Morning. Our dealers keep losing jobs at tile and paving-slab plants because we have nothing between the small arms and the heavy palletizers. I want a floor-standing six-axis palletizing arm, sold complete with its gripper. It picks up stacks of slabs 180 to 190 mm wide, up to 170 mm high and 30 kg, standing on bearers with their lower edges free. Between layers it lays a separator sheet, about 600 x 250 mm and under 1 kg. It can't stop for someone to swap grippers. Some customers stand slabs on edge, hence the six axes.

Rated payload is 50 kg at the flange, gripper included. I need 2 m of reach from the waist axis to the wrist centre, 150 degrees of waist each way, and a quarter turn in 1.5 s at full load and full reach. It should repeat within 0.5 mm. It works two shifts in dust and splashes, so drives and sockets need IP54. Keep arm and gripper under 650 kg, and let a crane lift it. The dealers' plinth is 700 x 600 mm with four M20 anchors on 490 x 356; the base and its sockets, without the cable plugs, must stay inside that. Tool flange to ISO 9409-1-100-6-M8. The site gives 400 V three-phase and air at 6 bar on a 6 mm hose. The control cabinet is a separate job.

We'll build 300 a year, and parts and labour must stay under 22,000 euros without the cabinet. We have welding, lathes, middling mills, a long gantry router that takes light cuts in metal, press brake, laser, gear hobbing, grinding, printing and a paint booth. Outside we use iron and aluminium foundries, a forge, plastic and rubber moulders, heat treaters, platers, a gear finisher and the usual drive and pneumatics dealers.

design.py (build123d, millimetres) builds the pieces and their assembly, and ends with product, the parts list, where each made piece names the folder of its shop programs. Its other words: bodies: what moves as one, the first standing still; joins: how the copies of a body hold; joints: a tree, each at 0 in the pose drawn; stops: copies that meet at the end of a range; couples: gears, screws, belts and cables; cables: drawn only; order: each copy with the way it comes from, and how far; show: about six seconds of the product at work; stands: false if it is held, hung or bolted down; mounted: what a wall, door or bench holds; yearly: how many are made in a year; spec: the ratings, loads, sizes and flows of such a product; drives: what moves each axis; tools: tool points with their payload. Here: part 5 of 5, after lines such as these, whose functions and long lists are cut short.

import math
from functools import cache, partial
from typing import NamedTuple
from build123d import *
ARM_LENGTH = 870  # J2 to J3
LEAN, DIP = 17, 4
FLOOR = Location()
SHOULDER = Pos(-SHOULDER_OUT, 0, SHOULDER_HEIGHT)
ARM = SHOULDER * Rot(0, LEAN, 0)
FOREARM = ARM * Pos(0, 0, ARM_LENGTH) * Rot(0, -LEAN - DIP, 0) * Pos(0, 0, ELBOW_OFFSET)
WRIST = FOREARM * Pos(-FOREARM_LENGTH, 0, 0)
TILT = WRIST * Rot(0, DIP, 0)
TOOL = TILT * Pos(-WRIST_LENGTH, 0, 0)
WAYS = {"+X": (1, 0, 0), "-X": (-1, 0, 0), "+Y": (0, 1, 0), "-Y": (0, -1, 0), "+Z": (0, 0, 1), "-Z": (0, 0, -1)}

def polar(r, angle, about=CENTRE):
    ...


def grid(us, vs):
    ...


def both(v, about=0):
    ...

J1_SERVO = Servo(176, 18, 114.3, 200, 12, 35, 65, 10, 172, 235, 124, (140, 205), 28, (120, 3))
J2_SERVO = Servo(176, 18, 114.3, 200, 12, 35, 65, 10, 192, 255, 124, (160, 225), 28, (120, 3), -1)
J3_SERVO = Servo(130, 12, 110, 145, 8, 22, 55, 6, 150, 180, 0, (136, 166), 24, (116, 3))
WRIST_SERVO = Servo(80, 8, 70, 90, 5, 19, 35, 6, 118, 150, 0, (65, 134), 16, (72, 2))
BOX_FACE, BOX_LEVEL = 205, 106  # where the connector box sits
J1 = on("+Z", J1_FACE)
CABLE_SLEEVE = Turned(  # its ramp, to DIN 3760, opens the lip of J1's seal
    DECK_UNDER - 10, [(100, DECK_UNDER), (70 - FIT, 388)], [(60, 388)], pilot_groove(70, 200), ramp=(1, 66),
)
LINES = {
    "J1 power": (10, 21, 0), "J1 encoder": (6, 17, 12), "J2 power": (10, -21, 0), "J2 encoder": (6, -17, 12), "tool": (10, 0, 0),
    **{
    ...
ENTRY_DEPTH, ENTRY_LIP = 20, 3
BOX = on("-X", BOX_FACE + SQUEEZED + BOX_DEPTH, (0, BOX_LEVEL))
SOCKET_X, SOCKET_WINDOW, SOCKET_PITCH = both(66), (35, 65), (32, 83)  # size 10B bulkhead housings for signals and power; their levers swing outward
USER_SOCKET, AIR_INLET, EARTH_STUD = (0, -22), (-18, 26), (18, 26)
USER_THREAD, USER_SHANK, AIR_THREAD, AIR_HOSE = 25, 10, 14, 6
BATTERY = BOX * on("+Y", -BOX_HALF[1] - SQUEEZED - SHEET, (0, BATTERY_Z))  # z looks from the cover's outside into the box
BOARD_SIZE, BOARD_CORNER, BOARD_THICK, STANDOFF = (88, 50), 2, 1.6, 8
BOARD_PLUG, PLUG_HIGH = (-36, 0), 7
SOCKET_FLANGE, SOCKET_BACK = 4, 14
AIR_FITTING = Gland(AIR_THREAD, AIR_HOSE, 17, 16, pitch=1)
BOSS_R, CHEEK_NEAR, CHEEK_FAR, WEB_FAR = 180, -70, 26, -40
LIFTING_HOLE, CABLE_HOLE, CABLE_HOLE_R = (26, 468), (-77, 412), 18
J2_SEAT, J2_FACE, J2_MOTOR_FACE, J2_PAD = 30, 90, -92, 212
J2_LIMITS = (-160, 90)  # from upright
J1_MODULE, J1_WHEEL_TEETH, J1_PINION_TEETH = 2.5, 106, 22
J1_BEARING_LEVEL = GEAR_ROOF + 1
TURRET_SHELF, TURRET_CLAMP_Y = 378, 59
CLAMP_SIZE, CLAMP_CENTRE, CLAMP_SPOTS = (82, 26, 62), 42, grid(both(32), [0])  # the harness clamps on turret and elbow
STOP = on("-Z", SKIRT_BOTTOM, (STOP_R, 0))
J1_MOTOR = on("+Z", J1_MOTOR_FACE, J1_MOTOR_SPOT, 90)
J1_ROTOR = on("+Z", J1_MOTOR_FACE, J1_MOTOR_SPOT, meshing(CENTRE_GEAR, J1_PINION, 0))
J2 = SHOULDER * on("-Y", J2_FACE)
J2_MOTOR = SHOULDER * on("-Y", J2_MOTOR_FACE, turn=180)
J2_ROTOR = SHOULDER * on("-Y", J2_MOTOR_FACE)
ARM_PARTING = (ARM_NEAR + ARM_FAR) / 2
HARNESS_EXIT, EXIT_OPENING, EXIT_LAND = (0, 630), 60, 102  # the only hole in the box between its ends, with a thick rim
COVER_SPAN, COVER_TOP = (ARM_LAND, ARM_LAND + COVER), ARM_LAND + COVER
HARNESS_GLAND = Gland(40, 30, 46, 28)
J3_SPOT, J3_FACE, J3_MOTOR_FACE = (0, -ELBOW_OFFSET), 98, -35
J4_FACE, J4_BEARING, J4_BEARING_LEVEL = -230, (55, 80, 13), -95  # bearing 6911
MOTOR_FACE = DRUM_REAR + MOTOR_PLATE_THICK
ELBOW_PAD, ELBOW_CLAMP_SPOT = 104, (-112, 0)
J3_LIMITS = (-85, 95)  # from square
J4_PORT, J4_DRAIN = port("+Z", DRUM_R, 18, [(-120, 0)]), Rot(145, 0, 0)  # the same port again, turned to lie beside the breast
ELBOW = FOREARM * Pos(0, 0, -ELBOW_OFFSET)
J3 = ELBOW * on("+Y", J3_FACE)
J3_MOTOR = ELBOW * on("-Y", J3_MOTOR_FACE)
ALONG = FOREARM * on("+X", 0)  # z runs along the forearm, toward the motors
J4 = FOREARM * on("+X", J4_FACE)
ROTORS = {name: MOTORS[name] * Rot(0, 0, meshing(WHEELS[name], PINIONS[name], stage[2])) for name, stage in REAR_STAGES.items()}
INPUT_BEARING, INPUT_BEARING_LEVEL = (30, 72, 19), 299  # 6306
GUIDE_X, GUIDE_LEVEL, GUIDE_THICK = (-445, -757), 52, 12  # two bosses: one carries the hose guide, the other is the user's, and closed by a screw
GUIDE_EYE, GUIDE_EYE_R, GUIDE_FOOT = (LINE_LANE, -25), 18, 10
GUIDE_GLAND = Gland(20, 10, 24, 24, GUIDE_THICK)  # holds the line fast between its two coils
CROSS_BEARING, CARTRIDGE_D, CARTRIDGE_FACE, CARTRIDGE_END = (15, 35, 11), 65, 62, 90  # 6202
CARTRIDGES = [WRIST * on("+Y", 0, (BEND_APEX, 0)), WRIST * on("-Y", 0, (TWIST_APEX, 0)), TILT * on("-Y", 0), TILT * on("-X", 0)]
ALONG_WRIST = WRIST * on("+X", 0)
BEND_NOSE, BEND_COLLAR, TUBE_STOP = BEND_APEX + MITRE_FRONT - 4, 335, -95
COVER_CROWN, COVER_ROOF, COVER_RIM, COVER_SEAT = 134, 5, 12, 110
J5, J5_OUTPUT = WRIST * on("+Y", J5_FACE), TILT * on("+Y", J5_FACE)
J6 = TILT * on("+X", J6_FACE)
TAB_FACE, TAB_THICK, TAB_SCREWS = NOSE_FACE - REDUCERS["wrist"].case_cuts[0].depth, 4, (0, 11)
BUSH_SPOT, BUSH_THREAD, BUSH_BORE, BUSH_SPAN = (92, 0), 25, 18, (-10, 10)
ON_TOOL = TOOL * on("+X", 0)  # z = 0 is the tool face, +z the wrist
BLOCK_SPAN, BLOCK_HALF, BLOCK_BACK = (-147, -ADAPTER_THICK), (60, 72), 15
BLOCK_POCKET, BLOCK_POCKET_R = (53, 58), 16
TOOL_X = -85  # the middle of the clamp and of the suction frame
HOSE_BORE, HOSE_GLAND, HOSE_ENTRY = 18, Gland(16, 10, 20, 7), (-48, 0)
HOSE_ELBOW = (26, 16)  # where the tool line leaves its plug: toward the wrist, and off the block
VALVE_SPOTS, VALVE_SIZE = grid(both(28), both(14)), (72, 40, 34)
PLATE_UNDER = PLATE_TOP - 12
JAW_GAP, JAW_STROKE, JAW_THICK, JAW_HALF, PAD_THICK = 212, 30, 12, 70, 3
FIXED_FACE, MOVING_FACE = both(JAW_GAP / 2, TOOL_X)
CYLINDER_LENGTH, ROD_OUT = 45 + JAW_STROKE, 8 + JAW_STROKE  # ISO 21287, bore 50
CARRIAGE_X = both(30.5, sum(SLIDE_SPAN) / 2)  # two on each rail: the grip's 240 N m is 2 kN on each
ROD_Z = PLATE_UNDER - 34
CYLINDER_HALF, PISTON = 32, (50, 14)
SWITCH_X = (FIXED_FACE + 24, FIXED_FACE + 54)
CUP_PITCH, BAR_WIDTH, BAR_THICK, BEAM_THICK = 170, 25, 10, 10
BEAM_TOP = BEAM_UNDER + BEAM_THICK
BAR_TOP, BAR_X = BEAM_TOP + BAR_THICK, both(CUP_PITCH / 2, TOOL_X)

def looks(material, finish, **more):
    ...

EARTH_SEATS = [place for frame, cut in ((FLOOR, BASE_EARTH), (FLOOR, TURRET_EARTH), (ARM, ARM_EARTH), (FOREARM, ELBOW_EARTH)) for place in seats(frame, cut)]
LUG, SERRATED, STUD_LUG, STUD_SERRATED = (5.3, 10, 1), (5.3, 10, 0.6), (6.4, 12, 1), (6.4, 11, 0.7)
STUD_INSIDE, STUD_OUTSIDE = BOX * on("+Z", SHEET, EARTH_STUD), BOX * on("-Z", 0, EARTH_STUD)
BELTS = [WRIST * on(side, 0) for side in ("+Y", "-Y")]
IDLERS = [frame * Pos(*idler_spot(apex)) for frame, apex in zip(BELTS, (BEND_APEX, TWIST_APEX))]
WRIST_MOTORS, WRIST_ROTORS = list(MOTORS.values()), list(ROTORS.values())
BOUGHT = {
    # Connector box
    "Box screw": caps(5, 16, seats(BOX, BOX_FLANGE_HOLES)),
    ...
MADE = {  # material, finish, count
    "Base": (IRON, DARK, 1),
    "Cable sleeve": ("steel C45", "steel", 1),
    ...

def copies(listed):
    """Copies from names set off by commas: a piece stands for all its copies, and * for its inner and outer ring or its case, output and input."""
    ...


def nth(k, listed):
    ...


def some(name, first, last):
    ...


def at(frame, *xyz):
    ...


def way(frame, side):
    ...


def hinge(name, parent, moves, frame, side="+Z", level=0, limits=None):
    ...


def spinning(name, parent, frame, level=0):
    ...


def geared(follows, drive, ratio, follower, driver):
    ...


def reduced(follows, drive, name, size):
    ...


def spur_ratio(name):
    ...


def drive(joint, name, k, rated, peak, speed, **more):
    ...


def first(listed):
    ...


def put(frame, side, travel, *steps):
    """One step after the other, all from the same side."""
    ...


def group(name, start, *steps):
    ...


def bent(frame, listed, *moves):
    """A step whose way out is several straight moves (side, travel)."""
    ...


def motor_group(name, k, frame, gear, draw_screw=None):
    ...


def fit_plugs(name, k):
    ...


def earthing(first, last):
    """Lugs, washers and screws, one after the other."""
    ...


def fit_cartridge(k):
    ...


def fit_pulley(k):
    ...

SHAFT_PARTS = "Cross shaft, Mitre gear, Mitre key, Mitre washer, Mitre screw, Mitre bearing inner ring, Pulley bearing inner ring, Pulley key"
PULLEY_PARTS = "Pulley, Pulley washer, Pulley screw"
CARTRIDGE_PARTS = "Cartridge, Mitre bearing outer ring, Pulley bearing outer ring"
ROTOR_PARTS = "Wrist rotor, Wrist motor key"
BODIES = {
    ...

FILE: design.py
    "lower arm": [
        "Lower arm, Shoulder reducer output, Shoulder face seal, Shoulder dowel, Shoulder output screw, Elbow stop, Elbow stop screw, Elbow stop dowel",
        "Elbow case dowel", *earthing(5, 6),
        "Hub cover, Head cover, Arm cover, Cover screw, Harness gland, Harness nut, Elbow reducer case, Elbow pilot seal, Elbow case screw",
    ],
    "elbow housing": [
        "Elbow housing, Elbow reducer output, Elbow face seal, Elbow dowel, Elbow output screw, Elbow plug", some("Stop pad", 3, 4), *earthing(7, 7),
        "Elbow motor, Elbow motor seal, Elbow motor screw, Harness clamp-2", some("Harness clamp screw", 3, 4), some("Grease plug", 3, 5),
        "Roll reducer case, Roll pilot seal, Roll case screw, Roll sleeve bearing outer ring, Roll bearing circlip", some("Taper plug", 5, 6),
        "Crown screw, Motor plate, Plate dowel, Plate diamond pin, Plate screw, Wrist motor, Wrist motor seal, Wrist motor screw, Long motor screw",
    ],
    "forearm": [
        "Forearm hub, Roll reducer output, Roll dowel, Roll output screw, Forearm tube, Hub dowel, Tube rear screw, Tube front screw, Hose guide, Guide washer, Guide screw",
        "Wrist housing, Wrist dowel, Grease plug-6, Grease plug-7, Front stub bearing outer ring, Bend reducer case, Bend case screw, Bend bearing outer ring",
        "Boss screw, Guide gland, Hose bracket, Bracket screw, Hose eye, Hose eye nut",
        "Roll lip seal, Nose post, Nose post dowel, Nose post screw, Nose bearing outer ring, Bearing cap, Bearing cap screw",
        "Input cover, Wrist pilot seal-1, Input lip seal, Input bearing outer ring, Input cover plug",
        nth(1, CARTRIDGE_PARTS), nth(2, CARTRIDGE_PARTS), some("Cartridge screw", 1, 8), "Wrist cover, Wrist cover screw",
        "Bend belt, Twist belt, Idler hub, Idler roller, Idler screw",
    ],
    "tilting body": [
        "Tilting body, Bend reducer output, Bend dowel, Bend output screw, Bend bearing inner ring, Twist reducer case, Twist case screw",
        "Hose tab, Tab screw, Hose bush, Hose bush nut",
        nth(3, CARTRIDGE_PARTS), nth(4, CARTRIDGE_PARTS), some("Cartridge screw", 9, 16), "Wrist pilot seal-2", some("Taper plug", 7, 10),
    ],
    "tool": [
        "Tool flange, Twist reducer output, Twist dowel, Flange screw, Tool dowel, Adapter, Tool block, Tool screw, Tool line gland, Tool line nut",
        "Exhaust union, Exhaust nut, Exhaust silencer, Jaw line seal, Cup line seal, Lid gasket, Toe-1", some("Toe screw", 1, 3),
        "Block lid, Valve terminal, Lid screw, Valve screw, Clamp post, Clamp plate, Clamp post screw, Fixed jaw, Fixed jaw screw, Jaw pad-1",
        "Gusset, Gusset top screw, Gusset side screw, Rail, Rail screw, Cylinder barrel, Jaw switch, Cylinder screw",
        "Frame post, Frame beam, Frame post screw, Cup bar, Cup bar screw, Suction cup, Cup nut, Clamp post dowel, Frame post dowel",
    ],
    "jaw": ["Moving jaw, Jaw pad-2, Moving jaw screw, Slide block, Carriage, Carriage screw, Cylinder rod, Rod screw, Toe-2", some("Toe screw", 4, 6)],
    "centre gear": ["Centre gear, Waist reducer input, Centre gear screw, Centre gear bearing inner ring"],
    "waist rotor": ["Waist rotor, Waist motor key, Waist pinion, Waist draw screw"],
    "shoulder rotor": ["Shoulder rotor, Shoulder motor key, Shoulder reducer input, Shoulder set screw"],
    "elbow rotor": ["Elbow rotor, Elbow motor key, Elbow reducer input, Elbow set screw"],
    "roll sleeve": [
        "Roll sleeve, Roll reducer input, Roll sleeve key, Roll sleeve bearing inner ring, Roll wheel, Roll wheel key, Roll wheel circlip",
        "Rear stub bearing outer ring",
    ],
    "roll rotor": [nth(1, ROTOR_PARTS), "Roll pinion, Wrist draw screw-1"],
    "bend input": ["Bend reducer input, Input bearing inner ring, Input pulley, Input pulley key, Pulley washer-4, Pulley screw-4"],
    "bend cross shaft": [nth(1, SHAFT_PARTS), nth(1, PULLEY_PARTS)],
    "bend shaft": [
        "Bend tube, Steady mount, Steady bush, Front stub, Rear stub, Front stub bearing inner ring, Rear stub bearing inner ring, Twist shaft bearing outer ring",
        "Bend mitre gear, Bend mitre key, Bend mitre circlip, Bend wheel, Bend wheel key, Bend wheel circlip",
    ],
    "bend rotor": [nth(2, ROTOR_PARTS), "Bend pinion, Wrist draw screw-2"],
    "twist input": [nth(4, SHAFT_PARTS), "Twist reducer input, Cross shaft circlip"],
    "twist idler": [nth(3, SHAFT_PARTS), nth(3, PULLEY_PARTS)],
    "twist cross shaft": [nth(2, SHAFT_PARTS), nth(2, PULLEY_PARTS)],
    "twist shaft": [
        "Twist shaft, Twist spacer, Twist shim, Twist shaft bearing inner ring, Twist wheel, Twist wheel key, Twist wheel washer, Twist wheel screw",
        "Mitre gear-5, Mitre key-5, Nose bearing inner ring",
    ],
    "twist rotor": [nth(3, ROTOR_PARTS), "Twist pinion, Wrist set screw"],
}

ORDER = [  # the base stands on an open stand, so that J1 is screwed from below; pins are pressed in on the bench, never through a reducer's bearings
    first("Base"),
    *put(FLOOR, "+Z", 80, "Waist dowel"),
    group(
        "waist reducer", "Waist reducer *",
        *put(J1, "-Z", 30, "Waist face seal"),
        *put(J1, "+Z", 100, "Waist pilot seal", "Centre gear", "Centre gear screw"),
    ),
    group("stop pin", "Stop pin", *put(STOP, "-Z", 120, "Stop buffer")),
    group(
        "turret", "Turret",
        *put(J1, "-Z", 180, "Sleeve lip seal", "Centre gear bearing *", "@waist reducer", "Waist case screw", "@stop pin"),
        *put(FLOOR, "+X", 40, "Stop screw"),
    ),
    *put(FLOOR, "+Z", 120, "@turret"),
    group("cable sleeve", "Cable sleeve", *put(FLOOR, "+Z", 200, "Sleeve seal")),
    *put(FLOOR, "-Z", 420, "Waist output screw", "@cable sleeve", "Sleeve screw", "Sleeve bush-1"),
    *put(FLOOR, "+Y", 40, "Drain plug"),
    motor_group("Waist", 1, J1_ROTOR, "Waist pinion", "Waist draw screw"),
    *put(FLOOR, "+Z", 400, "@waist motor 1", "Waist motor screw", some("Taper plug", 1, 3), "Sleeve bush-2", *earthing(3, 4)),
    *put(FLOOR, "+Z", 400, "Harness clamp-1", some("Harness clamp screw", 1, 2)),
    *fit_plugs("Shoulder", 0),
    group("shoulder reducer", "Shoulder reducer case, Shoulder reducer output", *put(J2, "-Z", 30, "Shoulder face seal"), *put(J2, "+Z", 140, "Shoulder pilot seal")),
    *put(FLOOR, "+Y", 300, "@shoulder reducer", "Shoulder case screw"),
    group(
        "elbow reducer", "Elbow reducer case, Elbow reducer output",
        *put(J3, "-Z", 40, "Elbow face seal, Elbow stop dowel", "Elbow stop"),
        *put(J3, "+Z", 70, "Elbow pilot seal", "Elbow case dowel"),
    ),
    group(
        "lower arm", "Lower arm",
        *put(ARM, "-Y", 100, "Shoulder dowel", "@elbow reducer"),
        *put(ARM, "+Y", 140, "Elbow case screw, Elbow stop screw", *earthing(5, 6)),
    ),
    *put(FLOOR, "+Y", 300, "@lower arm", "Shoulder output screw"),
    motor_group("Shoulder", 1, J2_ROTOR, "Shoulder reducer input"),
    *put(FLOOR, "-Y", 300, "Grease plug-1, Grease plug-2, Taper plug-4", "@shoulder motor 1", "Shoulder motor screw"),
    group("roll reducer", "Roll reducer *", *put(J4, "+Z", 70, "Roll pilot seal"), *put(J4, "-Z", 30, "Roll lip seal")),
    group("roll sleeve", "Roll sleeve", *put(ALONG, "+X", 20, "Roll sleeve key")),
    group("forearm hub", "Forearm hub", *put(ALONG, "+Z", 30, "Roll dowel"), *put(ALONG, "-Z", 30, "Hub dowel")),
    group(
        "elbow housing", "Elbow housing",
        *put(FOREARM, "+X", 160, "Plate dowel, Plate diamond pin"),
        *put(FOREARM, "+Y", 90, "Elbow dowel, Harness clamp-2", some("Harness clamp screw", 3, 4), *earthing(7, 7)),
        *fit_plugs("Elbow", 1),
        *put(FOREARM, "+Z", 30, "Taper plug-5, Crown screw"),
        *put(FOREARM * J4_DRAIN, "+Z", 120, "Taper plug-6"),
        *put(FOREARM, "-X", 100, "@roll reducer", "Roll case screw", "@forearm hub", "Roll output screw"),
        *put(FOREARM, "+X", 320, "@roll sleeve", "Roll sleeve bearing *", "Roll bearing circlip"),
        bent(ALONG, "Roll wheel key", ("+X", 8), ("+Z", 200)),
        *put(FOREARM, "+X", 200, "Roll wheel", "Roll wheel circlip"),
    ),
    *put(FLOOR, "-Y", 300, "@elbow housing"),
    *put(FLOOR, "+Y", 150, "Elbow output screw"),
    motor_group("Elbow", 1, J3_MOTOR, "Elbow reducer input"),
    *put(FLOOR, "-Y", 250, "Grease plug-3, Grease plug-4", "@elbow motor 1", "Elbow motor screw"),
    group(
        "twist shaft", "Twist shaft",
        *put(ALONG, "+Z", 1000, "Twist shim-1"),
        *put(ALONG, "+X", 50, "Mitre key-5"),
        *put(ALONG, "+Z", 1000, "Mitre gear-5", "Twist spacer"),
    ),
    group(
        "wrist shafts", "Bend tube",
        *put(ALONG, "+Z", 420, "Steady mount, Steady bush"),
        *put(ALONG, "+Z", 60, "Rear stub", "Twist shaft bearing *-2"),
        *put(ALONG, "-Z", 80, "Front stub", "Front stub bearing *", "Twist shaft bearing *-1"),
        *put(ALONG, "+X", 50, "Bend mitre key"),
        *put(ALONG, "-Z", 50, "Bend mitre gear", "Bend mitre circlip"),
        *put(ALONG, "-Z", 1000, "@twist shaft"),
    ),
    group("bend reducer", "Bend reducer *", *put(J5, "+Z", 50, "Wrist pilot seal-1")),
    group("twist reducer", "Twist reducer *", *put(J6, "+Z", 50, "Wrist pilot seal-2")),
    group("input cover", "Input cover", *put(J5, "-Z", 40, "Input bearing *", "Input lip seal"), *put(J5, "+Z", 30, "Input cover plug")),
    group("bearing cap", "Bearing cap", *put(BELTS[1], "-Z", 30, "Bend bearing *")),
    group("nose post", "Nose post", *put(WRIST, "+X", 40, "Nose bearing *")),
    group(
        "tilting body", "Tilting body",
        *put(TILT, "+Y", 40, "Bend dowel"),
        *put(TILT, "+Z", 40, "Taper plug-7, Taper plug-9"),
        *put(TILT, "-Z", 40, "Taper plug-8, Taper plug-10"),
    ),
    group("tool flange", "Tool flange", *put(ON_TOOL, "+Z", 30, "Twist dowel"), *put(ON_TOOL, "-Z", 30, "Tool dowel")),
    group("hose tab", "Hose tab", *put(TILT, "-X", 30, "Hose bush"), *put(TILT, "+X", 30, "Hose bush nut")),
    group("hose bracket", "Hose bracket", *put(WRIST, "+Y", 30, "Hose eye"), *put(WRIST, "-Y", 30, "Hose eye nut")),
    group("hose guide", "Hose guide", *put(FOREARM, "+X", 30, "Guide gland")),
    group(
        "wrist", "Wrist housing",
        *put(WRIST, "-Z", 130, "Nose post dowel", "@nose post", "Nose post screw, Grease plug-7"),
        *put(WRIST, "-X", 200, "@tilting body"),
        *put(WRIST, "+Y", 100, "@bend reducer", "@input cover", "Bend case screw"),
        bent(J5, "Input pulley key", ("+X", 3.5), ("+Z", 40)),
        *put(WRIST, "-Y", 160, "Bend output screw"),
        *fit_cartridge(4), *fit_cartridge(3),
        *put(WRIST, "-Y", 60, "@bearing cap", "Bearing cap screw"),
        *put(TILT, "-X", 80, "@twist reducer", "Twist case screw", "@hose tab", "Tab screw", "@tool flange", "Flange screw"),
        *put(WRIST, "+X", 200, "@wrist shafts", "Wrist dowel"),
        *put(WRIST, "+X", 900, "Forearm tube"),
        bent(WRIST, some("Tube front screw", 1, 4), ("+X", 40), ("+Z", 120)),
        bent(WRIST, some("Tube front screw", 5, 8), ("+X", 40), ("-Z", 120)),
        *fit_cartridge(1), *fit_cartridge(2),
        *[step for k in (1, 2, 3, 4) for step in fit_pulley(k)],
        {"put": copies("Bend belt, Twist belt"), "in_place": "wound"},  # a belt is endless and goes on slack with its second pulley
        *[step for k, frame in enumerate(IDLERS, 1) for step in put(frame, "+Z", 50, nth(k, "Idler hub, Idler roller"), f"Idler screw-{k}")],
        *put(WRIST, "+Y", 50, "Wrist cover-1", some("Wrist cover screw", 1, 8)),
        *put(WRIST, "-Y", 50, "Wrist cover-2", some("Wrist cover screw", 9, 16)),
        *put(WRIST, "-Z", 130, "@hose bracket", "Bracket screw"),
        *put(WRIST, "+Z", 120, "Grease plug-6", "@hose guide", "Guide washer", "Guide screw, Boss screw"),
    ),
    *put(FOREARM, "-X", 320, "@wrist"),
    bent(FOREARM, some("Tube rear screw", 1, 5), ("-X", 40), ("+Z", 250)),
    bent(FOREARM, some("Tube rear screw", 6, 10), ("-X", 40), ("-Z", 250)),
    *put(FOREARM, "+X", 220, "Rear stub bearing *"),
    bent(ALONG, "Bend wheel key", ("+X", 8), ("+Z", 200)),
    *put(FOREARM, "+X", 220, "Bend wheel", "Bend wheel circlip"),
    bent(ALONG, "Twist wheel key", ("+X", 8), ("+Z", 200)),
    *put(FOREARM, "+X", 220, "Twist wheel", "Twist shim-2", "Twist wheel washer", "Twist wheel screw", "Motor plate", "Plate screw, Grease plug-5"),
    motor_group("Wrist", 1, ROTORS["J4"], "Roll pinion", "Wrist draw screw-1"),
    motor_group("Wrist", 2, ROTORS["J5"], "Bend pinion", "Wrist draw screw-2"),
    motor_group("Wrist", 3, ROTORS["J6"], "Twist pinion"),
    *put(FOREARM, "+X", 250, "@wrist motor 1", "@wrist motor 2", "@wrist motor 3", "Wrist motor screw, Long motor screw"),
    group("hub cover", "Hub cover", *put(ARM, "+Y", 30, "Harness gland-1"), *put(ARM, "-Y", 30, "Harness nut-1")),
    group("arm cover", "Arm cover", *put(ARM, "+Y", 30, "Harness gland-2"), *put(ARM, "-Y", 30, "Harness nut-2")),
    *put(ARM, "+Y", 50, "@hub cover", "@arm cover", "Head cover", "Cover screw"),
    group("battery", "Battery cover", *put(BATTERY, "-Z", 20, "Standoff"), *put(BATTERY, "+Z", 30, "Battery board", "Board screw", "Battery gasket")),
    group(
        "connector box", "Connector box",
        *put(BOX, "+Z", 120, "Stud lug", "Stud washer-1", "Earth stud", some("Box nut", 1, 8)),
        bent(BOX, some("Box nut", 9, 12), ("+Y", 10), ("+Z", 120)),
        *put(BOX, "-Z", 50, "Signal socket, Power socket, User socket, Air inlet", "Socket screw", "Stud washer-2", "Earth nut-1", "Earth nut-2"),
        *put(BOX, "+Z", 120, "User socket nut, Air inlet nut"),
        *put(BATTERY, "-Z", 60, "@battery", "Battery cover screw"),
    ),
    *put(BOX, "-Z", 130, "Cable clamp", *earthing(1, 2), "Box gasket", "@connector box", "Box screw"),
    group(
        "clamp", "Clamp plate",
        *put(TOOL, "-Z", 80, "Rail-1, Carriage-1, Carriage-2", "Rail-2, Carriage-3, Carriage-4", "Rail screw-1, Rail screw-4"),
        *[
            {**put(TOOL, "-Z", 80, listed)[0], "aside": {copy: [-20, 0, 0] for copy in copies(moved)}}
            for listed, moved in (("Rail screw-2, Rail screw-5", "Carriage-1, Carriage-3"), ("Rail screw-3, Rail screw-6", "Carriage"))
        ],
        *put(TOOL, "-Z", 80, "Gusset", "Fixed jaw"),
        *put(TOOL, "+Z", 40, "Gusset top screw, Fixed jaw screw"),
        *put(TOOL, "-Z", 300, "Cylinder barrel, Cylinder rod, Jaw switch", "Toe-1", some("Toe screw", 1, 3)),
        *put(TOOL, "-X", 40, "Gusset side screw, Cylinder screw"),
        *put(TOOL, "+X", 80, "Jaw pad-1"),
    ),
    group("moving jaw", "Moving jaw", *put(TOOL, "-X", 30, "Jaw pad-2"), *put(TOOL, "-Z", 30, "Toe-2", some("Toe screw", 4, 6))),
    *[group(f"{name.lower()} post", f"{name} post", *put(TOOL, "+Z", 70, f"{name} post dowel")) for name in ("Clamp", "Frame")],
    group("suction frame", "Frame beam", *put(TOOL, "+Z", 40, "Cup bar", "Cup bar screw, Suction cup"), *put(TOOL, "-Z", 30, "Cup nut")),
    group("lid", "Block lid", *put(TOOL, "+X", 30, "Lid gasket", "Valve terminal"), *put(TOOL, "-X", 30, "Valve screw")),
    *put(TOOL, "-X", 140, "Adapter", "Tool block", "Tool screw"),
    *put(TOOL, "+Y", 40, "Tool line gland"),
    bent(TOOL, "Tool line nut", ("-Y", 12), ("-X", 140)),
    *put(TOOL, "-Y", 40, "Exhaust union", "Exhaust silencer"),
    bent(TOOL, "Exhaust nut", ("+Y", 14), ("-X", 140)),
    *put(TOOL, "-Z", 60, "Jaw line seal"),
    *put(TOOL, "+Z", 60, "Cup line seal"),
    *put(TOOL, "-X", 60, "@lid", "Lid screw"),
    *put(TOOL, "-Z", 300, "@clamp post", "@clamp", "Clamp post screw", "Slide block", "Carriage screw"),
    *put(TOOL, "+X", 130, "Rod screw", "@moving jaw", "Moving jaw screw"),
    *put(TOOL, "+Z", 80, "@frame post", "@suction frame", "Frame post screw"),
]

PRESSED = {  # round dowels are m6 in H7, clinch nuts and standoffs flow the sheet, and the lip seals have rubber rims: all drawn at their holes' size
    "Base-1": "Waist dowel, Cable clamp",
    "Cable sleeve-1": "Sleeve bush",
    "Stop pin-1": "Stop buffer",
    "Elbow reducer case-1": "Elbow stop dowel, Elbow case dowel",
    "Roll reducer output-1": "Roll lip seal",
    "Connector box-1": "Box nut",
    "Battery cover-1": "Standoff",
    "Bend tube-1": "Steady mount, Front stub, Rear stub",
    "Turret-1": "Centre gear bearing outer ring, Sleeve lip seal, Shoulder plug",
    "Lower arm-1": "Shoulder dowel",
    "Elbow housing-1": "Elbow dowel, Plate dowel, Plate diamond pin, Roll sleeve bearing outer ring, Elbow plug",
    "Forearm hub-1": "Roll dowel, Hub dowel",
    "Wrist housing-1": "Wrist dowel, Nose post dowel",
    "Nose post-1": "Nose bearing outer ring",
    "Input cover-1": "Input bearing outer ring, Input lip seal",
    "Bearing cap-1": "Bend bearing outer ring",
    "Clamp post-1": "Clamp post dowel",
    "Frame post-1": "Frame post dowel",
    "Tilting body-1": "Bend dowel",
    "Tool flange-1": "Twist dowel, Tool dowel",
    "Tool block-1": "Jaw line seal, Cup line seal",
    "Exhaust union-1": "Exhaust silencer",
}

# ---------------------------------------------------------------- Harness
JACKET, HOSE, EARTH = "black rubber", "#9a9a96 plastic", "green plastic"


def via(body, frame, x, y, z, side):
    return [body, at(frame, x, y, z), way(frame, side)]


def cable(d, *through, finish=JACKET):
    return {"d": d, "finish": finish, "through": list(through)}


on_base, in_box, on_turret = partial(via, "base", FLOOR), partial(via, "base", BOX), partial(via, "turret", FLOOR)
on_arm, on_elbow, on_forearm = partial(via, "lower arm", ARM), partial(via, "elbow housing", FOREARM), partial(via, "forearm", FOREARM)
on_tool = partial(via, "tool", TOOL)
on_wrist = partial(via, "forearm", WRIST)
TURRET_LANE, ELBOW_LANE = TURRET_SHELF + CLAMP_CENTRE, ELBOW_PAD + CLAMP_CENTRE
VALVE_FACE = BLOCK_SPAN[0] + VALVE_SIZE[2]


def plugged(body, frame, servo, k):
    return via(body, frame, *servo.plug(k), "-X" if servo.outlet > 0 else "+X")


def backward(spot):
    return [*spot[:2], [-v for v in spot[2]]]


def earthed(k):
    """Where a lead ends on an earth lug: two each on base, turret and lower arm, and one on the elbow housing."""
    return via(("base", "turret", "lower arm", "elbow housing")[k // 2], EARTH_SEATS[k], 0, LUG[1] / 2 + 2, LUG[2] + 1, "-Z")


def course(across, *spots):
    """The loom's middle line, with the way across it carried along untwisted."""
    rows, across, last = [], Vector(across), Vector(spots[0][2])
    for body, spot, heading in spots:
        ahead = Vector(heading)
        across -= (ahead + last) * (across.dot(ahead) / (1 + ahead.dot(last)))
        rows.append((body, Vector(spot), ahead, across))
        last = ahead
    return rows


def along(name, rows):
    """One line's way in the loom."""
    _, u, v = LINES[name]
    return [[body, [round(c, 3) for c in spot + across * u + across.cross(ahead) * v], list(ahead)] for body, spot, ahead, across in rows]


# J1 is taken between the entry plate and the turret's clamp: a slack loop in the base, the sleeve and a bow, 1.1 m for +-170 degrees.
# J2 is taken between that clamp and the arm's upper gland, as the hub's gland only guides: 1.3 m for +-125 degrees about mid-range.
# All lines are torsion cable for +-180 degrees a metre
CLAMP_HALF, MOUTH, INSIDE = CLAMP_SIZE[1] / 2, COVER_TOP + HARNESS_GLAND.high, COVER_TOP - HARNESS_GLAND.shank
BOW = 42
IN_BASE = course(
    WAYS["+Y"], on_base(BOX_FACE + ENTRY_LIP, 0, BOX_LEVEL, "-X"), on_base(BOX_FACE - ENTRY_DEPTH, 0, BOX_LEVEL, "-X"),
    on_base(105, 58, 92, (-0.6, 0.8, -0.2)), on_base(5, 128, 66, (-1, 0, -0.15)), on_base(-132, 5, 46, "-Y"), on_base(-64, -118, 46, "+X"),
    on_base(0, -58, 72, (0, 1, 0.5)),
)
UPWARD = course(
    WAYS["+X"], on_base(0, 0, CABLE_SLEEVE.start - 10, "+Z"),
    on_turret(0, 0, TURRET_LANE - BOW, "+Z"), on_turret(0, BOW, TURRET_LANE, "+Y"), on_turret(0, TURRET_CLAMP_Y + CLAMP_HALF, TURRET_LANE, "+Y"),
    on_turret(0, MOUTH, TURRET_LANE, "+Y"), on_turret(-105, MOUTH + 115, 485, (-0.85, 0, 0.55)), on_arm(0, MOUTH, 0, "-Y"), on_arm(0, INSIDE, 0, "-Y"),
    on_arm(0, INSIDE - BOW, BOW, "+Z"), on_arm(0, INSIDE - BOW, HARNESS_EXIT[1] - BOW, "+Z"), on_arm(0, INSIDE, HARNESS_EXIT[1], "+Y"),
    on_arm(0, MOUTH, HARNESS_EXIT[1], "+Y"), on_arm(0, MOUTH + 50, HARNESS_EXIT[1] + 50, "+Z"), on_arm(35, MOUTH + 50, ARM_LENGTH - 40, "+Z"),
    on_elbow(-70, MOUTH + 45, -35, (-0.85, 0, 0.55)), on_elbow(-185, ELBOW_LANE + 62, ELBOW_CLAMP_SPOT[1], "-Y"),
    *[on_elbow(x, ELBOW_LANE, ELBOW_CLAMP_SPOT[1], "+X") for x in both(CLAMP_HALF, ELBOW_CLAMP_SPOT[0])],
)
TO_TURRET, TO_ARM, IN_ARM, TO_ELBOW = IN_BASE + UPWARD[:4], UPWARD[4:8], UPWARD[8:14], UPWARD[14:]


def motor_lead(axis, k):
    """A motor's power and brake lead (0) or its encoder lead (1), from its socket on the base."""
    name = f"J{axis} {('power', 'encoder')[k]}"
    d, u, v = LINES[name]
    start = [in_box(SOCKET_X[1 - k] + u / 2, -1.4 * v, SOCKET_BACK, "+Z"), *along(name, TO_TURRET)]
    if axis == 1:
        y, z = TURRET_CLAMP_Y + CLAMP_HALF + (34, 22)[k], TURRET_LANE + 34
        return cable(d, *start, on_turret(u, y, z, "+Z"), on_turret(u + 16, y, (515, 580)[k], "+Z"), plugged("turret", J1_MOTOR, J1_SERVO, k))
    if axis == 2:
        x, z = CABLE_HOLE[0], CABLE_HOLE[1] + (-6, 6)[k]
        bow = on_turret((x + u) / 2, TURRET_CLAMP_Y + CLAMP_HALF + (u - x) / 2, (TURRET_LANE + v + z) / 2, "-X")
        hole = [on_turret(x, y, z, "-Y") for y in (TURRET_CLAMP_Y + CLAMP_HALF, CHEEK_NEAR)]
        return cable(d, *start, bow, *hole, plugged("turret", J2_MOTOR, J2_SERVO, k))
    start += along(name, TO_ARM + IN_ARM + TO_ELBOW)
    if axis == 3:
        x, z = 12 * k, -8 + 10 * k
        around = [on_elbow(90 + x, 108, z, "+X"), on_elbow(138 + x, 108, -65, "-Z"), *[on_elbow(138 + x, y, -103, "-Y") for y in (70, 0)]]
        around.append(on_elbow(90 + x, -120, -103, (-0.6, -1, 0)))
        return cable(d, *start, *around, plugged("elbow housing", J3_MOTOR, J3_SERVO, k))
    x, lane, z = MOTOR_FACE + WRIST_SERVO.plugs[k], ELBOW_PAD + (22, 37)[k], (34, 12, 23)[axis - 4]
    over = [on_elbow(x, lane - 30, z, "-Y")] if z > 20 else []
    return cable(d, *start, on_elbow(x - 30, lane, z, "+X"), *over, plugged("elbow housing", WRIST_MOTORS[axis - 4], WRIST_SERVO, k))


def earth_leads():
    """From the power socket's two earth screws to the stud and the base, and from each link to the next; one lead on each lug."""
    lead, way_of = partial(cable, LINES["earth"][0], finish=EARTH), partial(along, "earth")
    socket = [in_box(SOCKET_X[1] + 10, y, SOCKET_BACK, "+Z") for y in (27, -27)]
    return [
        lead(socket[0], in_box(SOCKET_X[1] - 18, 42, 44, "-X"), via("base", STUD_INSIDE, 0, STUD_LUG[1] / 2 + 2, STUD_LUG[2] + 1, "-Z")),
        lead(socket[1], in_box(SOCKET_X[1] + 18, -40, 50, "+Z"), earthed(1)),
        lead(backward(earthed(0)), on_base(BOX_FACE + 34, 40, BOX_LEVEL - 22, "-Y"), *way_of(TO_TURRET), earthed(2)),
        lead(backward(earthed(3)), on_turret(20, 140, TURRET_LANE - 14, "+Y"), *way_of(TO_ARM), on_arm(18, ARM_PARTING, 34, (0.45, 0, 0.9)), earthed(4)),
        lead(backward(earthed(5)), on_arm(-12, ARM_PARTING - 7, 130, "+Z"), *way_of(IN_ARM[1:] + TO_ELBOW[:2]), earthed(6)),
    ]


COIL_TURNS, COIL_R = 8, 30


def coil(on_body, start, y, z, pitch):
    """A close-wound spring coil in the tool line, along the forearm. It holds 1,500 mm of line, and works up to a length of 950."""
    return [
        on_body(start - pitch * k / 4, *polar(COIL_R, 90 * (k + 1), (y, z)), (-pitch / math.tau, *polar(COIL_R, 90 * (k + 2))))
        for k in range(4 * COIL_TURNS + 1)
    ]

def tool_line():
    """The guide holds it fast between two coils. The rear one winds round the hub, and pays out 700 mm for a turn of J4 either way.
    The front one keeps 500 mm of plain line taut through the eye and the bush. A turn of J6 either way winds 410 mm of that on the
    flange, so the coil stays 90 short of the eye, and is drawn to a length of 520."""
    (x, z), (lane, level), half = ELBOW_CLAMP_SPOT, GUIDE_EYE, GUIDE_THICK / 2
    return cable(
        LINES["tool"][0], in_box(*USER_SOCKET, USER_SHANK, "+Z"), *along("tool", TO_TURRET + TO_ARM + IN_ARM),
        on_elbow(-45, ELBOW_LANE + 75, -35, (0, -1, 0.45)), *[on_elbow(x + side, ELBOW_LANE, z - 21, "-X") for side in (CLAMP_HALF, -CLAMP_HALF)],
        on_elbow(-175, lane, -32, (-0.8, 1, -0.3)), on_elbow(-212, lane + 20, -12, (-0.7, -0.2, 1)), *coil(on_elbow, -228, lane - 15, level, 16),
        on_forearm(-378, lane - 36, level + 10, (-1, 0.2, -0.7)),
        *[on_forearm(GUIDE_X[0] + side, *GUIDE_EYE, "-X") for side in (half + GUIDE_GLAND.high, -half)],
        on_forearm(-490, lane + 22, level + 12, (-1, 0.1, 0.7)), *coil(on_forearm, -510, lane, level, 14),
        on_forearm(-640, lane - 18, level + 12, (-1, 0.1, -0.6)), on_forearm(-680, lane, level, "-X"),
        on_wrist(0, lane, 0, "-X"), on_wrist(-72, COVER_CROWN + 4, 0, (-0.7, -0.7, 0)),
        via("tilting body", TILT, TAB_FACE - TAB_THICK, *BUSH_SPOT, (-1, -0.4, 0)),
        on_tool(HOSE_ENTRY[0] + HOSE_ELBOW[0], BLOCK_HALF[0] + HOSE_ELBOW[1], 0, "-X"),
    )


def to_clamp(d, x, y, lane, level, *through, finish=JACKET):
    """From the valve terminal down through the clamp's post, down the cylinder's end, and out sideways under the carriages."""
    drop, side = FIXED_FACE + CYLINDER_LENGTH + 4, math.copysign(1, y)
    return cable(
        d, on_tool(VALVE_FACE, y, -10 - x, "+X"), on_tool(TOOL_X - x, y, -BLOCK_POCKET[1], "-Z"), on_tool(TOOL_X - x, y, PLATE_UNDER + 2, "-Z"),
        on_tool(drop + 12, (y + lane) / 2, PLATE_UNDER - 12, (-1, 0.5 * side, 0)), on_tool(drop, lane, PLATE_UNDER - 26, "-Z"),
        on_tool(drop, side * (CYLINDER_HALF + 6), level, (0, side, 0)), *through, finish=finish,
    )


def to_cups(sx, sy):
    """A vacuum hose up through the frame's post to an inner cup, and on to the outer one."""
    x, y, bar, level, foot = TOOL_X + 3 * sx, 3 * sy, TOOL_X + sx * CUP_PITCH / 2, BAR_TOP + 2.2, 6.5
    along = (0, sy, 0)
    return [
        cable(
            4, on_tool(VALVE_FACE, y, 10 - 3 * sx, "+X"), on_tool(x, y, BLOCK_POCKET[1], "+Z"), on_tool(x, y, BEAM_TOP - 4, "+Z"),
            on_tool(x + 16 * sx, y, BEAM_TOP + 12, (sx, 0, 0)), on_tool(bar, 55 * sy, level, along), on_tool(bar, sy * (CUP_PITCH / 2 - foot), level, along), finish=HOSE,
        ),
        cable(4, on_tool(bar, sy * (CUP_PITCH / 2 + foot), level, along), on_tool(bar, sy * (1.5 * CUP_PITCH - foot), level, along), finish=HOSE),
    ]


# Supply rails, all from the controller's cabinet, which holds the fuses, the six drives with their overload trips, and the stop circuit:
#   400 V three-phase from each drive: power socket, and an unbroken lead with its earth core to each motor's first plug. J1, J2 and J3 take
#     8, 11 and 6 A (24, 33 and 17 A at peak), on 40 A poles and 2.5, 2.5 and 1.5 mm2; each wrist motor 3 A (9 A), on 10 A poles and 1 mm2.
#   24 V 4 A for the six brakes: signal socket, and two cores that join each motor's first lead in the connector box.
#   5 V 1 A and a serial line for the six encoders and thermistors: signal socket, and a lead to each motor's second plug.
#   3.6 V 0.15 mA from the fused battery board to the signal socket, which keeps the counts for three years while the cabinet is off.
#   24 V 1 A and air at 6 bar for the gripper: user socket and air inlet, then the tool line to the valve terminal, which takes the two jaw
#     switches and the pressure switch. Its 5/2 valve feeds the cylinder's two ports, and its 2/2 valve the ejector of the eight cups, which
#     vent through the ejector when it is shut off. The line's poles: 24 V, 0 V, the two valves, the three switches and one spare.
#   The stop buttons on cabinet and pendant cut the drives and the brakes' 24 V on two channels.
#   Earth: from the power socket to the stud and the base, and on to turret, lower arm and elbow housing.
CABLES = [
    *[motor_lead(axis, k) for axis in range(1, 7) for k in range(2)],
    *earth_leads(),
    cable(3, via("base", BATTERY, *BOARD_PLUG, STANDOFF + BOARD_THICK + PLUG_HIGH, "+Z"), in_box(SOCKET_X[0] + 8, -26, SOCKET_BACK, "-Z")),
    tool_line(),
    cable(AIR_HOSE, in_box(*AIR_INLET, AIR_FITTING.shank, "+Z"), *along("tool", IN_BASE[:1]), finish=HOSE),  # joins the cable in the tool line's sheath
    cable(AIR_HOSE, on_tool(HOSE_ENTRY[0], BLOCK_HALF[0] - HOSE_GLAND.shank, 0, "-Y"), on_tool(VALVE_FACE, 14, 0, "-X")),
    cable(AIR_HOSE, on_tool(HOSE_ENTRY[0], AIR_FITTING.shank - BLOCK_HALF[0], 0, "+Y"), on_tool(VALVE_FACE, -12, 0, "-X"), finish=HOSE),  # exhaust of valves and ejector
    to_clamp(4, 3, -3, -15, ROD_Z - 6, on_tool(-125, -CYLINDER_HALF - 21, ROD_Z - 6, "-X"), on_tool(-141, -CYLINDER_HALF, ROD_Z - 6, "+Y"), finish=HOSE),
    to_clamp(4, -3, -3, -21, ROD_Z - 14, on_tool(-128, -CYLINDER_HALF - 20, ROD_Z - 14, "-X"), on_tool(FIXED_FACE + 30, -CYLINDER_HALF - 18, ROD_Z - 14, "-X"),
             on_tool(FIXED_FACE + 12, -CYLINDER_HALF, ROD_Z - 14, "+Y"), finish=HOSE),
    *[
        to_clamp(2.5, k, 3, 17 + k, ROD_Z - 8 + k, on_tool(-124, CYLINDER_HALF + 16 - k, ROD_Z - 8 + k, "-X"), on_tool(x, CYLINDER_HALF + 8 - k, ROD_Z - 23, "-Z"),
                 on_tool(x, CYLINDER_HALF - 6, ROD_Z - CYLINDER_HALF - 2, "-Y"), on_tool(x, 2.5, ROD_Z - CYLINDER_HALF - 2, "-Y"))
        for x, k in zip(SWITCH_X, both(2))
    ],
    *[hose for sx, sy in grid(both(1), both(1)) for hose in to_cups(sx, sy)],
]

product = {
    "name": "Six-axis 50 kg handling arm with a clamp and a suction frame",
    "yearly": 300,
    "pieces": {
        **{name: {"folder": name.lower().replace(" ", "_"), **looks(material, finish)} for name, (material, finish, _) in MADE.items()},
        **{name: {"bought": part.bought, **part.data} for name, part in BOUGHT.items()},
    },
    "bodies": {name: copies(", ".join(rows)) for name, rows in BODIES.items()},
    "joins": [
        *[[pad, plug, "glue"] for pad, plug in zip(copies("Stop pad"), copies("Shoulder plug, Elbow plug"))],
        ["Jaw pad-1", "Fixed jaw-1", "glue"],
        ["Jaw pad-2", "Moving jaw-1", "glue"],
        *[[copy, seat, "press"] for seat, listed in PRESSED.items() for copy in copies(listed)],
    ],
    "joints": [  # the six ranges are the bare arm's; the stops of J1 to J3 lie about 2 degrees beyond, and the controller keeps the gripper off the arm
        hinge("waist", "base", "turret", J1, limits=both(170)),
        hinge("shoulder", "turret", "lower arm", SHOULDER, "+Y", J2_FACE, [limit - LEAN for limit in J2_LIMITS]),
        hinge("elbow", "lower arm", "elbow housing", ELBOW, "+Y", J3_FACE, [limit + LEAN + DIP for limit in J3_LIMITS]),
        hinge("roll", "elbow housing", "forearm", J4, limits=both(360)),
        hinge("bend", "forearm", "tilting body", J5, limits=both(125, -DIP)),
        hinge("twist", "tilting body", "tool", J6, limits=both(360)),
        {"name": "jaw", "type": "slide", "on": "tool", "moves": "jaw", "at": at(TOOL, sum(CARRIAGE_X) / 2, 0, ROD_Z), "axis": way(TOOL, "-X"), "range": [0, JAW_STROKE]},
        spinning("centre gear", "turret", FLOOR, J1_BEARING_LEVEL),
        spinning("waist rotor", "turret", J1_ROTOR),
        hinge("shoulder rotor", "turret", "shoulder rotor", J2_ROTOR, "-Z"),
        hinge("elbow rotor", "elbow housing", "elbow rotor", J3_MOTOR),
        spinning("roll sleeve", "elbow housing", ALONG, J4_BEARING_LEVEL),
        *[spinning(f"{axis} rotor", "elbow housing", frame) for axis, frame in zip(("roll", "bend", "twist"), WRIST_ROTORS)],
        spinning("bend input", "forearm", J5, 33),
        spinning("bend cross shaft", "forearm", CARTRIDGES[0], CARTRIDGE_FACE),
        spinning("bend shaft", "forearm", ALONG_WRIST, INPUT_BEARING_LEVEL),
        spinning("twist input", "tilting body", CARTRIDGES[3], CARTRIDGE_FACE),
        spinning("twist idler", "tilting body", CARTRIDGES[2], CARTRIDGE_FACE),
        spinning("twist cross shaft", "forearm", CARTRIDGES[1], CARTRIDGE_FACE),
        spinning("twist shaft", "forearm", ALONG_WRIST, BEND_NOSE),
    ],
    "stops": [{"joint": "jaw", "at": end, "between": ["Cylinder rod-1", "Cylinder barrel-1"]} for end in (0, JAW_STROKE)],
    # J4 carries the bend and twist shafts round, and J5 the twist idler's belt, so the controller turns motor 5 with J4, and motor 6 with
    # J4 and J5. A couple names one driver, so each train is listed with its own axis only
    "couples": [
        reduced("centre gear", "waist", "Waist", "J1"),
        geared("waist rotor", "centre gear", -J1_WHEEL_TEETH / J1_PINION_TEETH, "Waist pinion-1", "Centre gear-1"),
        reduced("shoulder rotor", "shoulder", "Shoulder", "J2"),
        reduced("elbow rotor", "elbow", "Elbow", "J3"),
        reduced("roll sleeve", "roll", "Roll", "J4"),
        geared("roll rotor", "roll sleeve", -spur_ratio("J4"), "Roll pinion-1", "Roll wheel-1"),
        reduced("bend input", "bend", "Bend", "wrist"),
        {"follows": "bend cross shaft", "drive": "bend input", "between": ["Pulley-1", "Input pulley-1"], "belt": "Bend belt-1"},
        geared("bend shaft", "bend cross shaft", -1, "Bend mitre gear-1", "Mitre gear-1"),
        geared("bend rotor", "bend shaft", -spur_ratio("J5"), "Bend pinion-1", "Bend wheel-1"),
        reduced("twist input", "twist", "Twist", "wrist"),
        geared("twist idler", "twist input", -1, "Mitre gear-3", "Mitre gear-4"),
        {"follows": "twist cross shaft", "drive": "twist idler", "between": ["Pulley-2", "Pulley-3"], "belt": "Twist belt-1"},
        geared("twist shaft", "twist cross shaft", -1, "Mitre gear-5", "Mitre gear-2"),
        geared("twist rotor", "twist shaft", -spur_ratio("J6"), "Twist pinion-1", "Twist wheel-1"),
    ],
    "drives": [  # rated: the lesser of the reducer's rating and of the motor's torque x ratio x 0.8, less 2% for each further stage
        drive("waist", "Waist", 1, 2000, 5000, 104),
        drive("shoulder", "Shoulder", 1, 3136, 7840, 104),  # a reducer of size 320, by its catalogue; the motor would give 3,490
        drive("elbow", "Elbow", 1, 1540, 3850, 138),
        drive("roll", "Wrist", 1, 200, 500, 300),
        drive("bend", "Wrist", 2, 200, 415, 223, **{"with": "roll"}),
        drive("twist", "Wrist", 3, 130, 330, 333, **{"with": "roll"}),  # and with bend
        {"joint": "jaw", "by": ["Cylinder barrel-1", "Cylinder rod-1"], "rated": 1050, "peak": 1050, "speed": 100},  # 6 bar on the rod's side
    ],
    "tools": [{"on": "Tool flange-1", "at": at(TOOL, 0, 0, 0), "payload_kg": 50}],  # the gripper counts against it, which leaves 35 kg for the work
    "cables": CABLES,
    "order": ORDER,
    "show": [
        {"move": {"waist": -40, "shoulder": -38, "elbow": 12, "bend": 26}, "seconds": 1},
        {"move": {"jaw": JAW_STROKE}, "seconds": 0.3},
        {"move": {"waist": 0, "shoulder": -8, "elbow": 14, "bend": -6}, "seconds": 0.8},
        {"move": {"waist": 45, "shoulder": -32, "elbow": 16, "bend": 16}, "seconds": 0.8},
        {"move": {"jaw": 0}, "seconds": 0.3},
        {"move": {"waist": 15, "shoulder": -12, "elbow": 14, "roll": 60, "bend": -30, "twist": 120}, "seconds": 0.9},
        {"move": {"waist": -20, "shoulder": -40, "elbow": 10, "roll": 0, "bend": 30, "twist": 180}, "seconds": 0.9},
        {"move": {"waist": 0, "shoulder": 0, "elbow": 0, "bend": 0, "twist": 0}, "seconds": 1},
    ],
    "stands": False,
    "mounted": ["Base-1"],
    "spec": {
        "grams": 564000,  # an estimate: 550 kg of arm and 14 kg of gripper
        "mates": [["Tool flange-1", "PCD 100"]],
    },
}
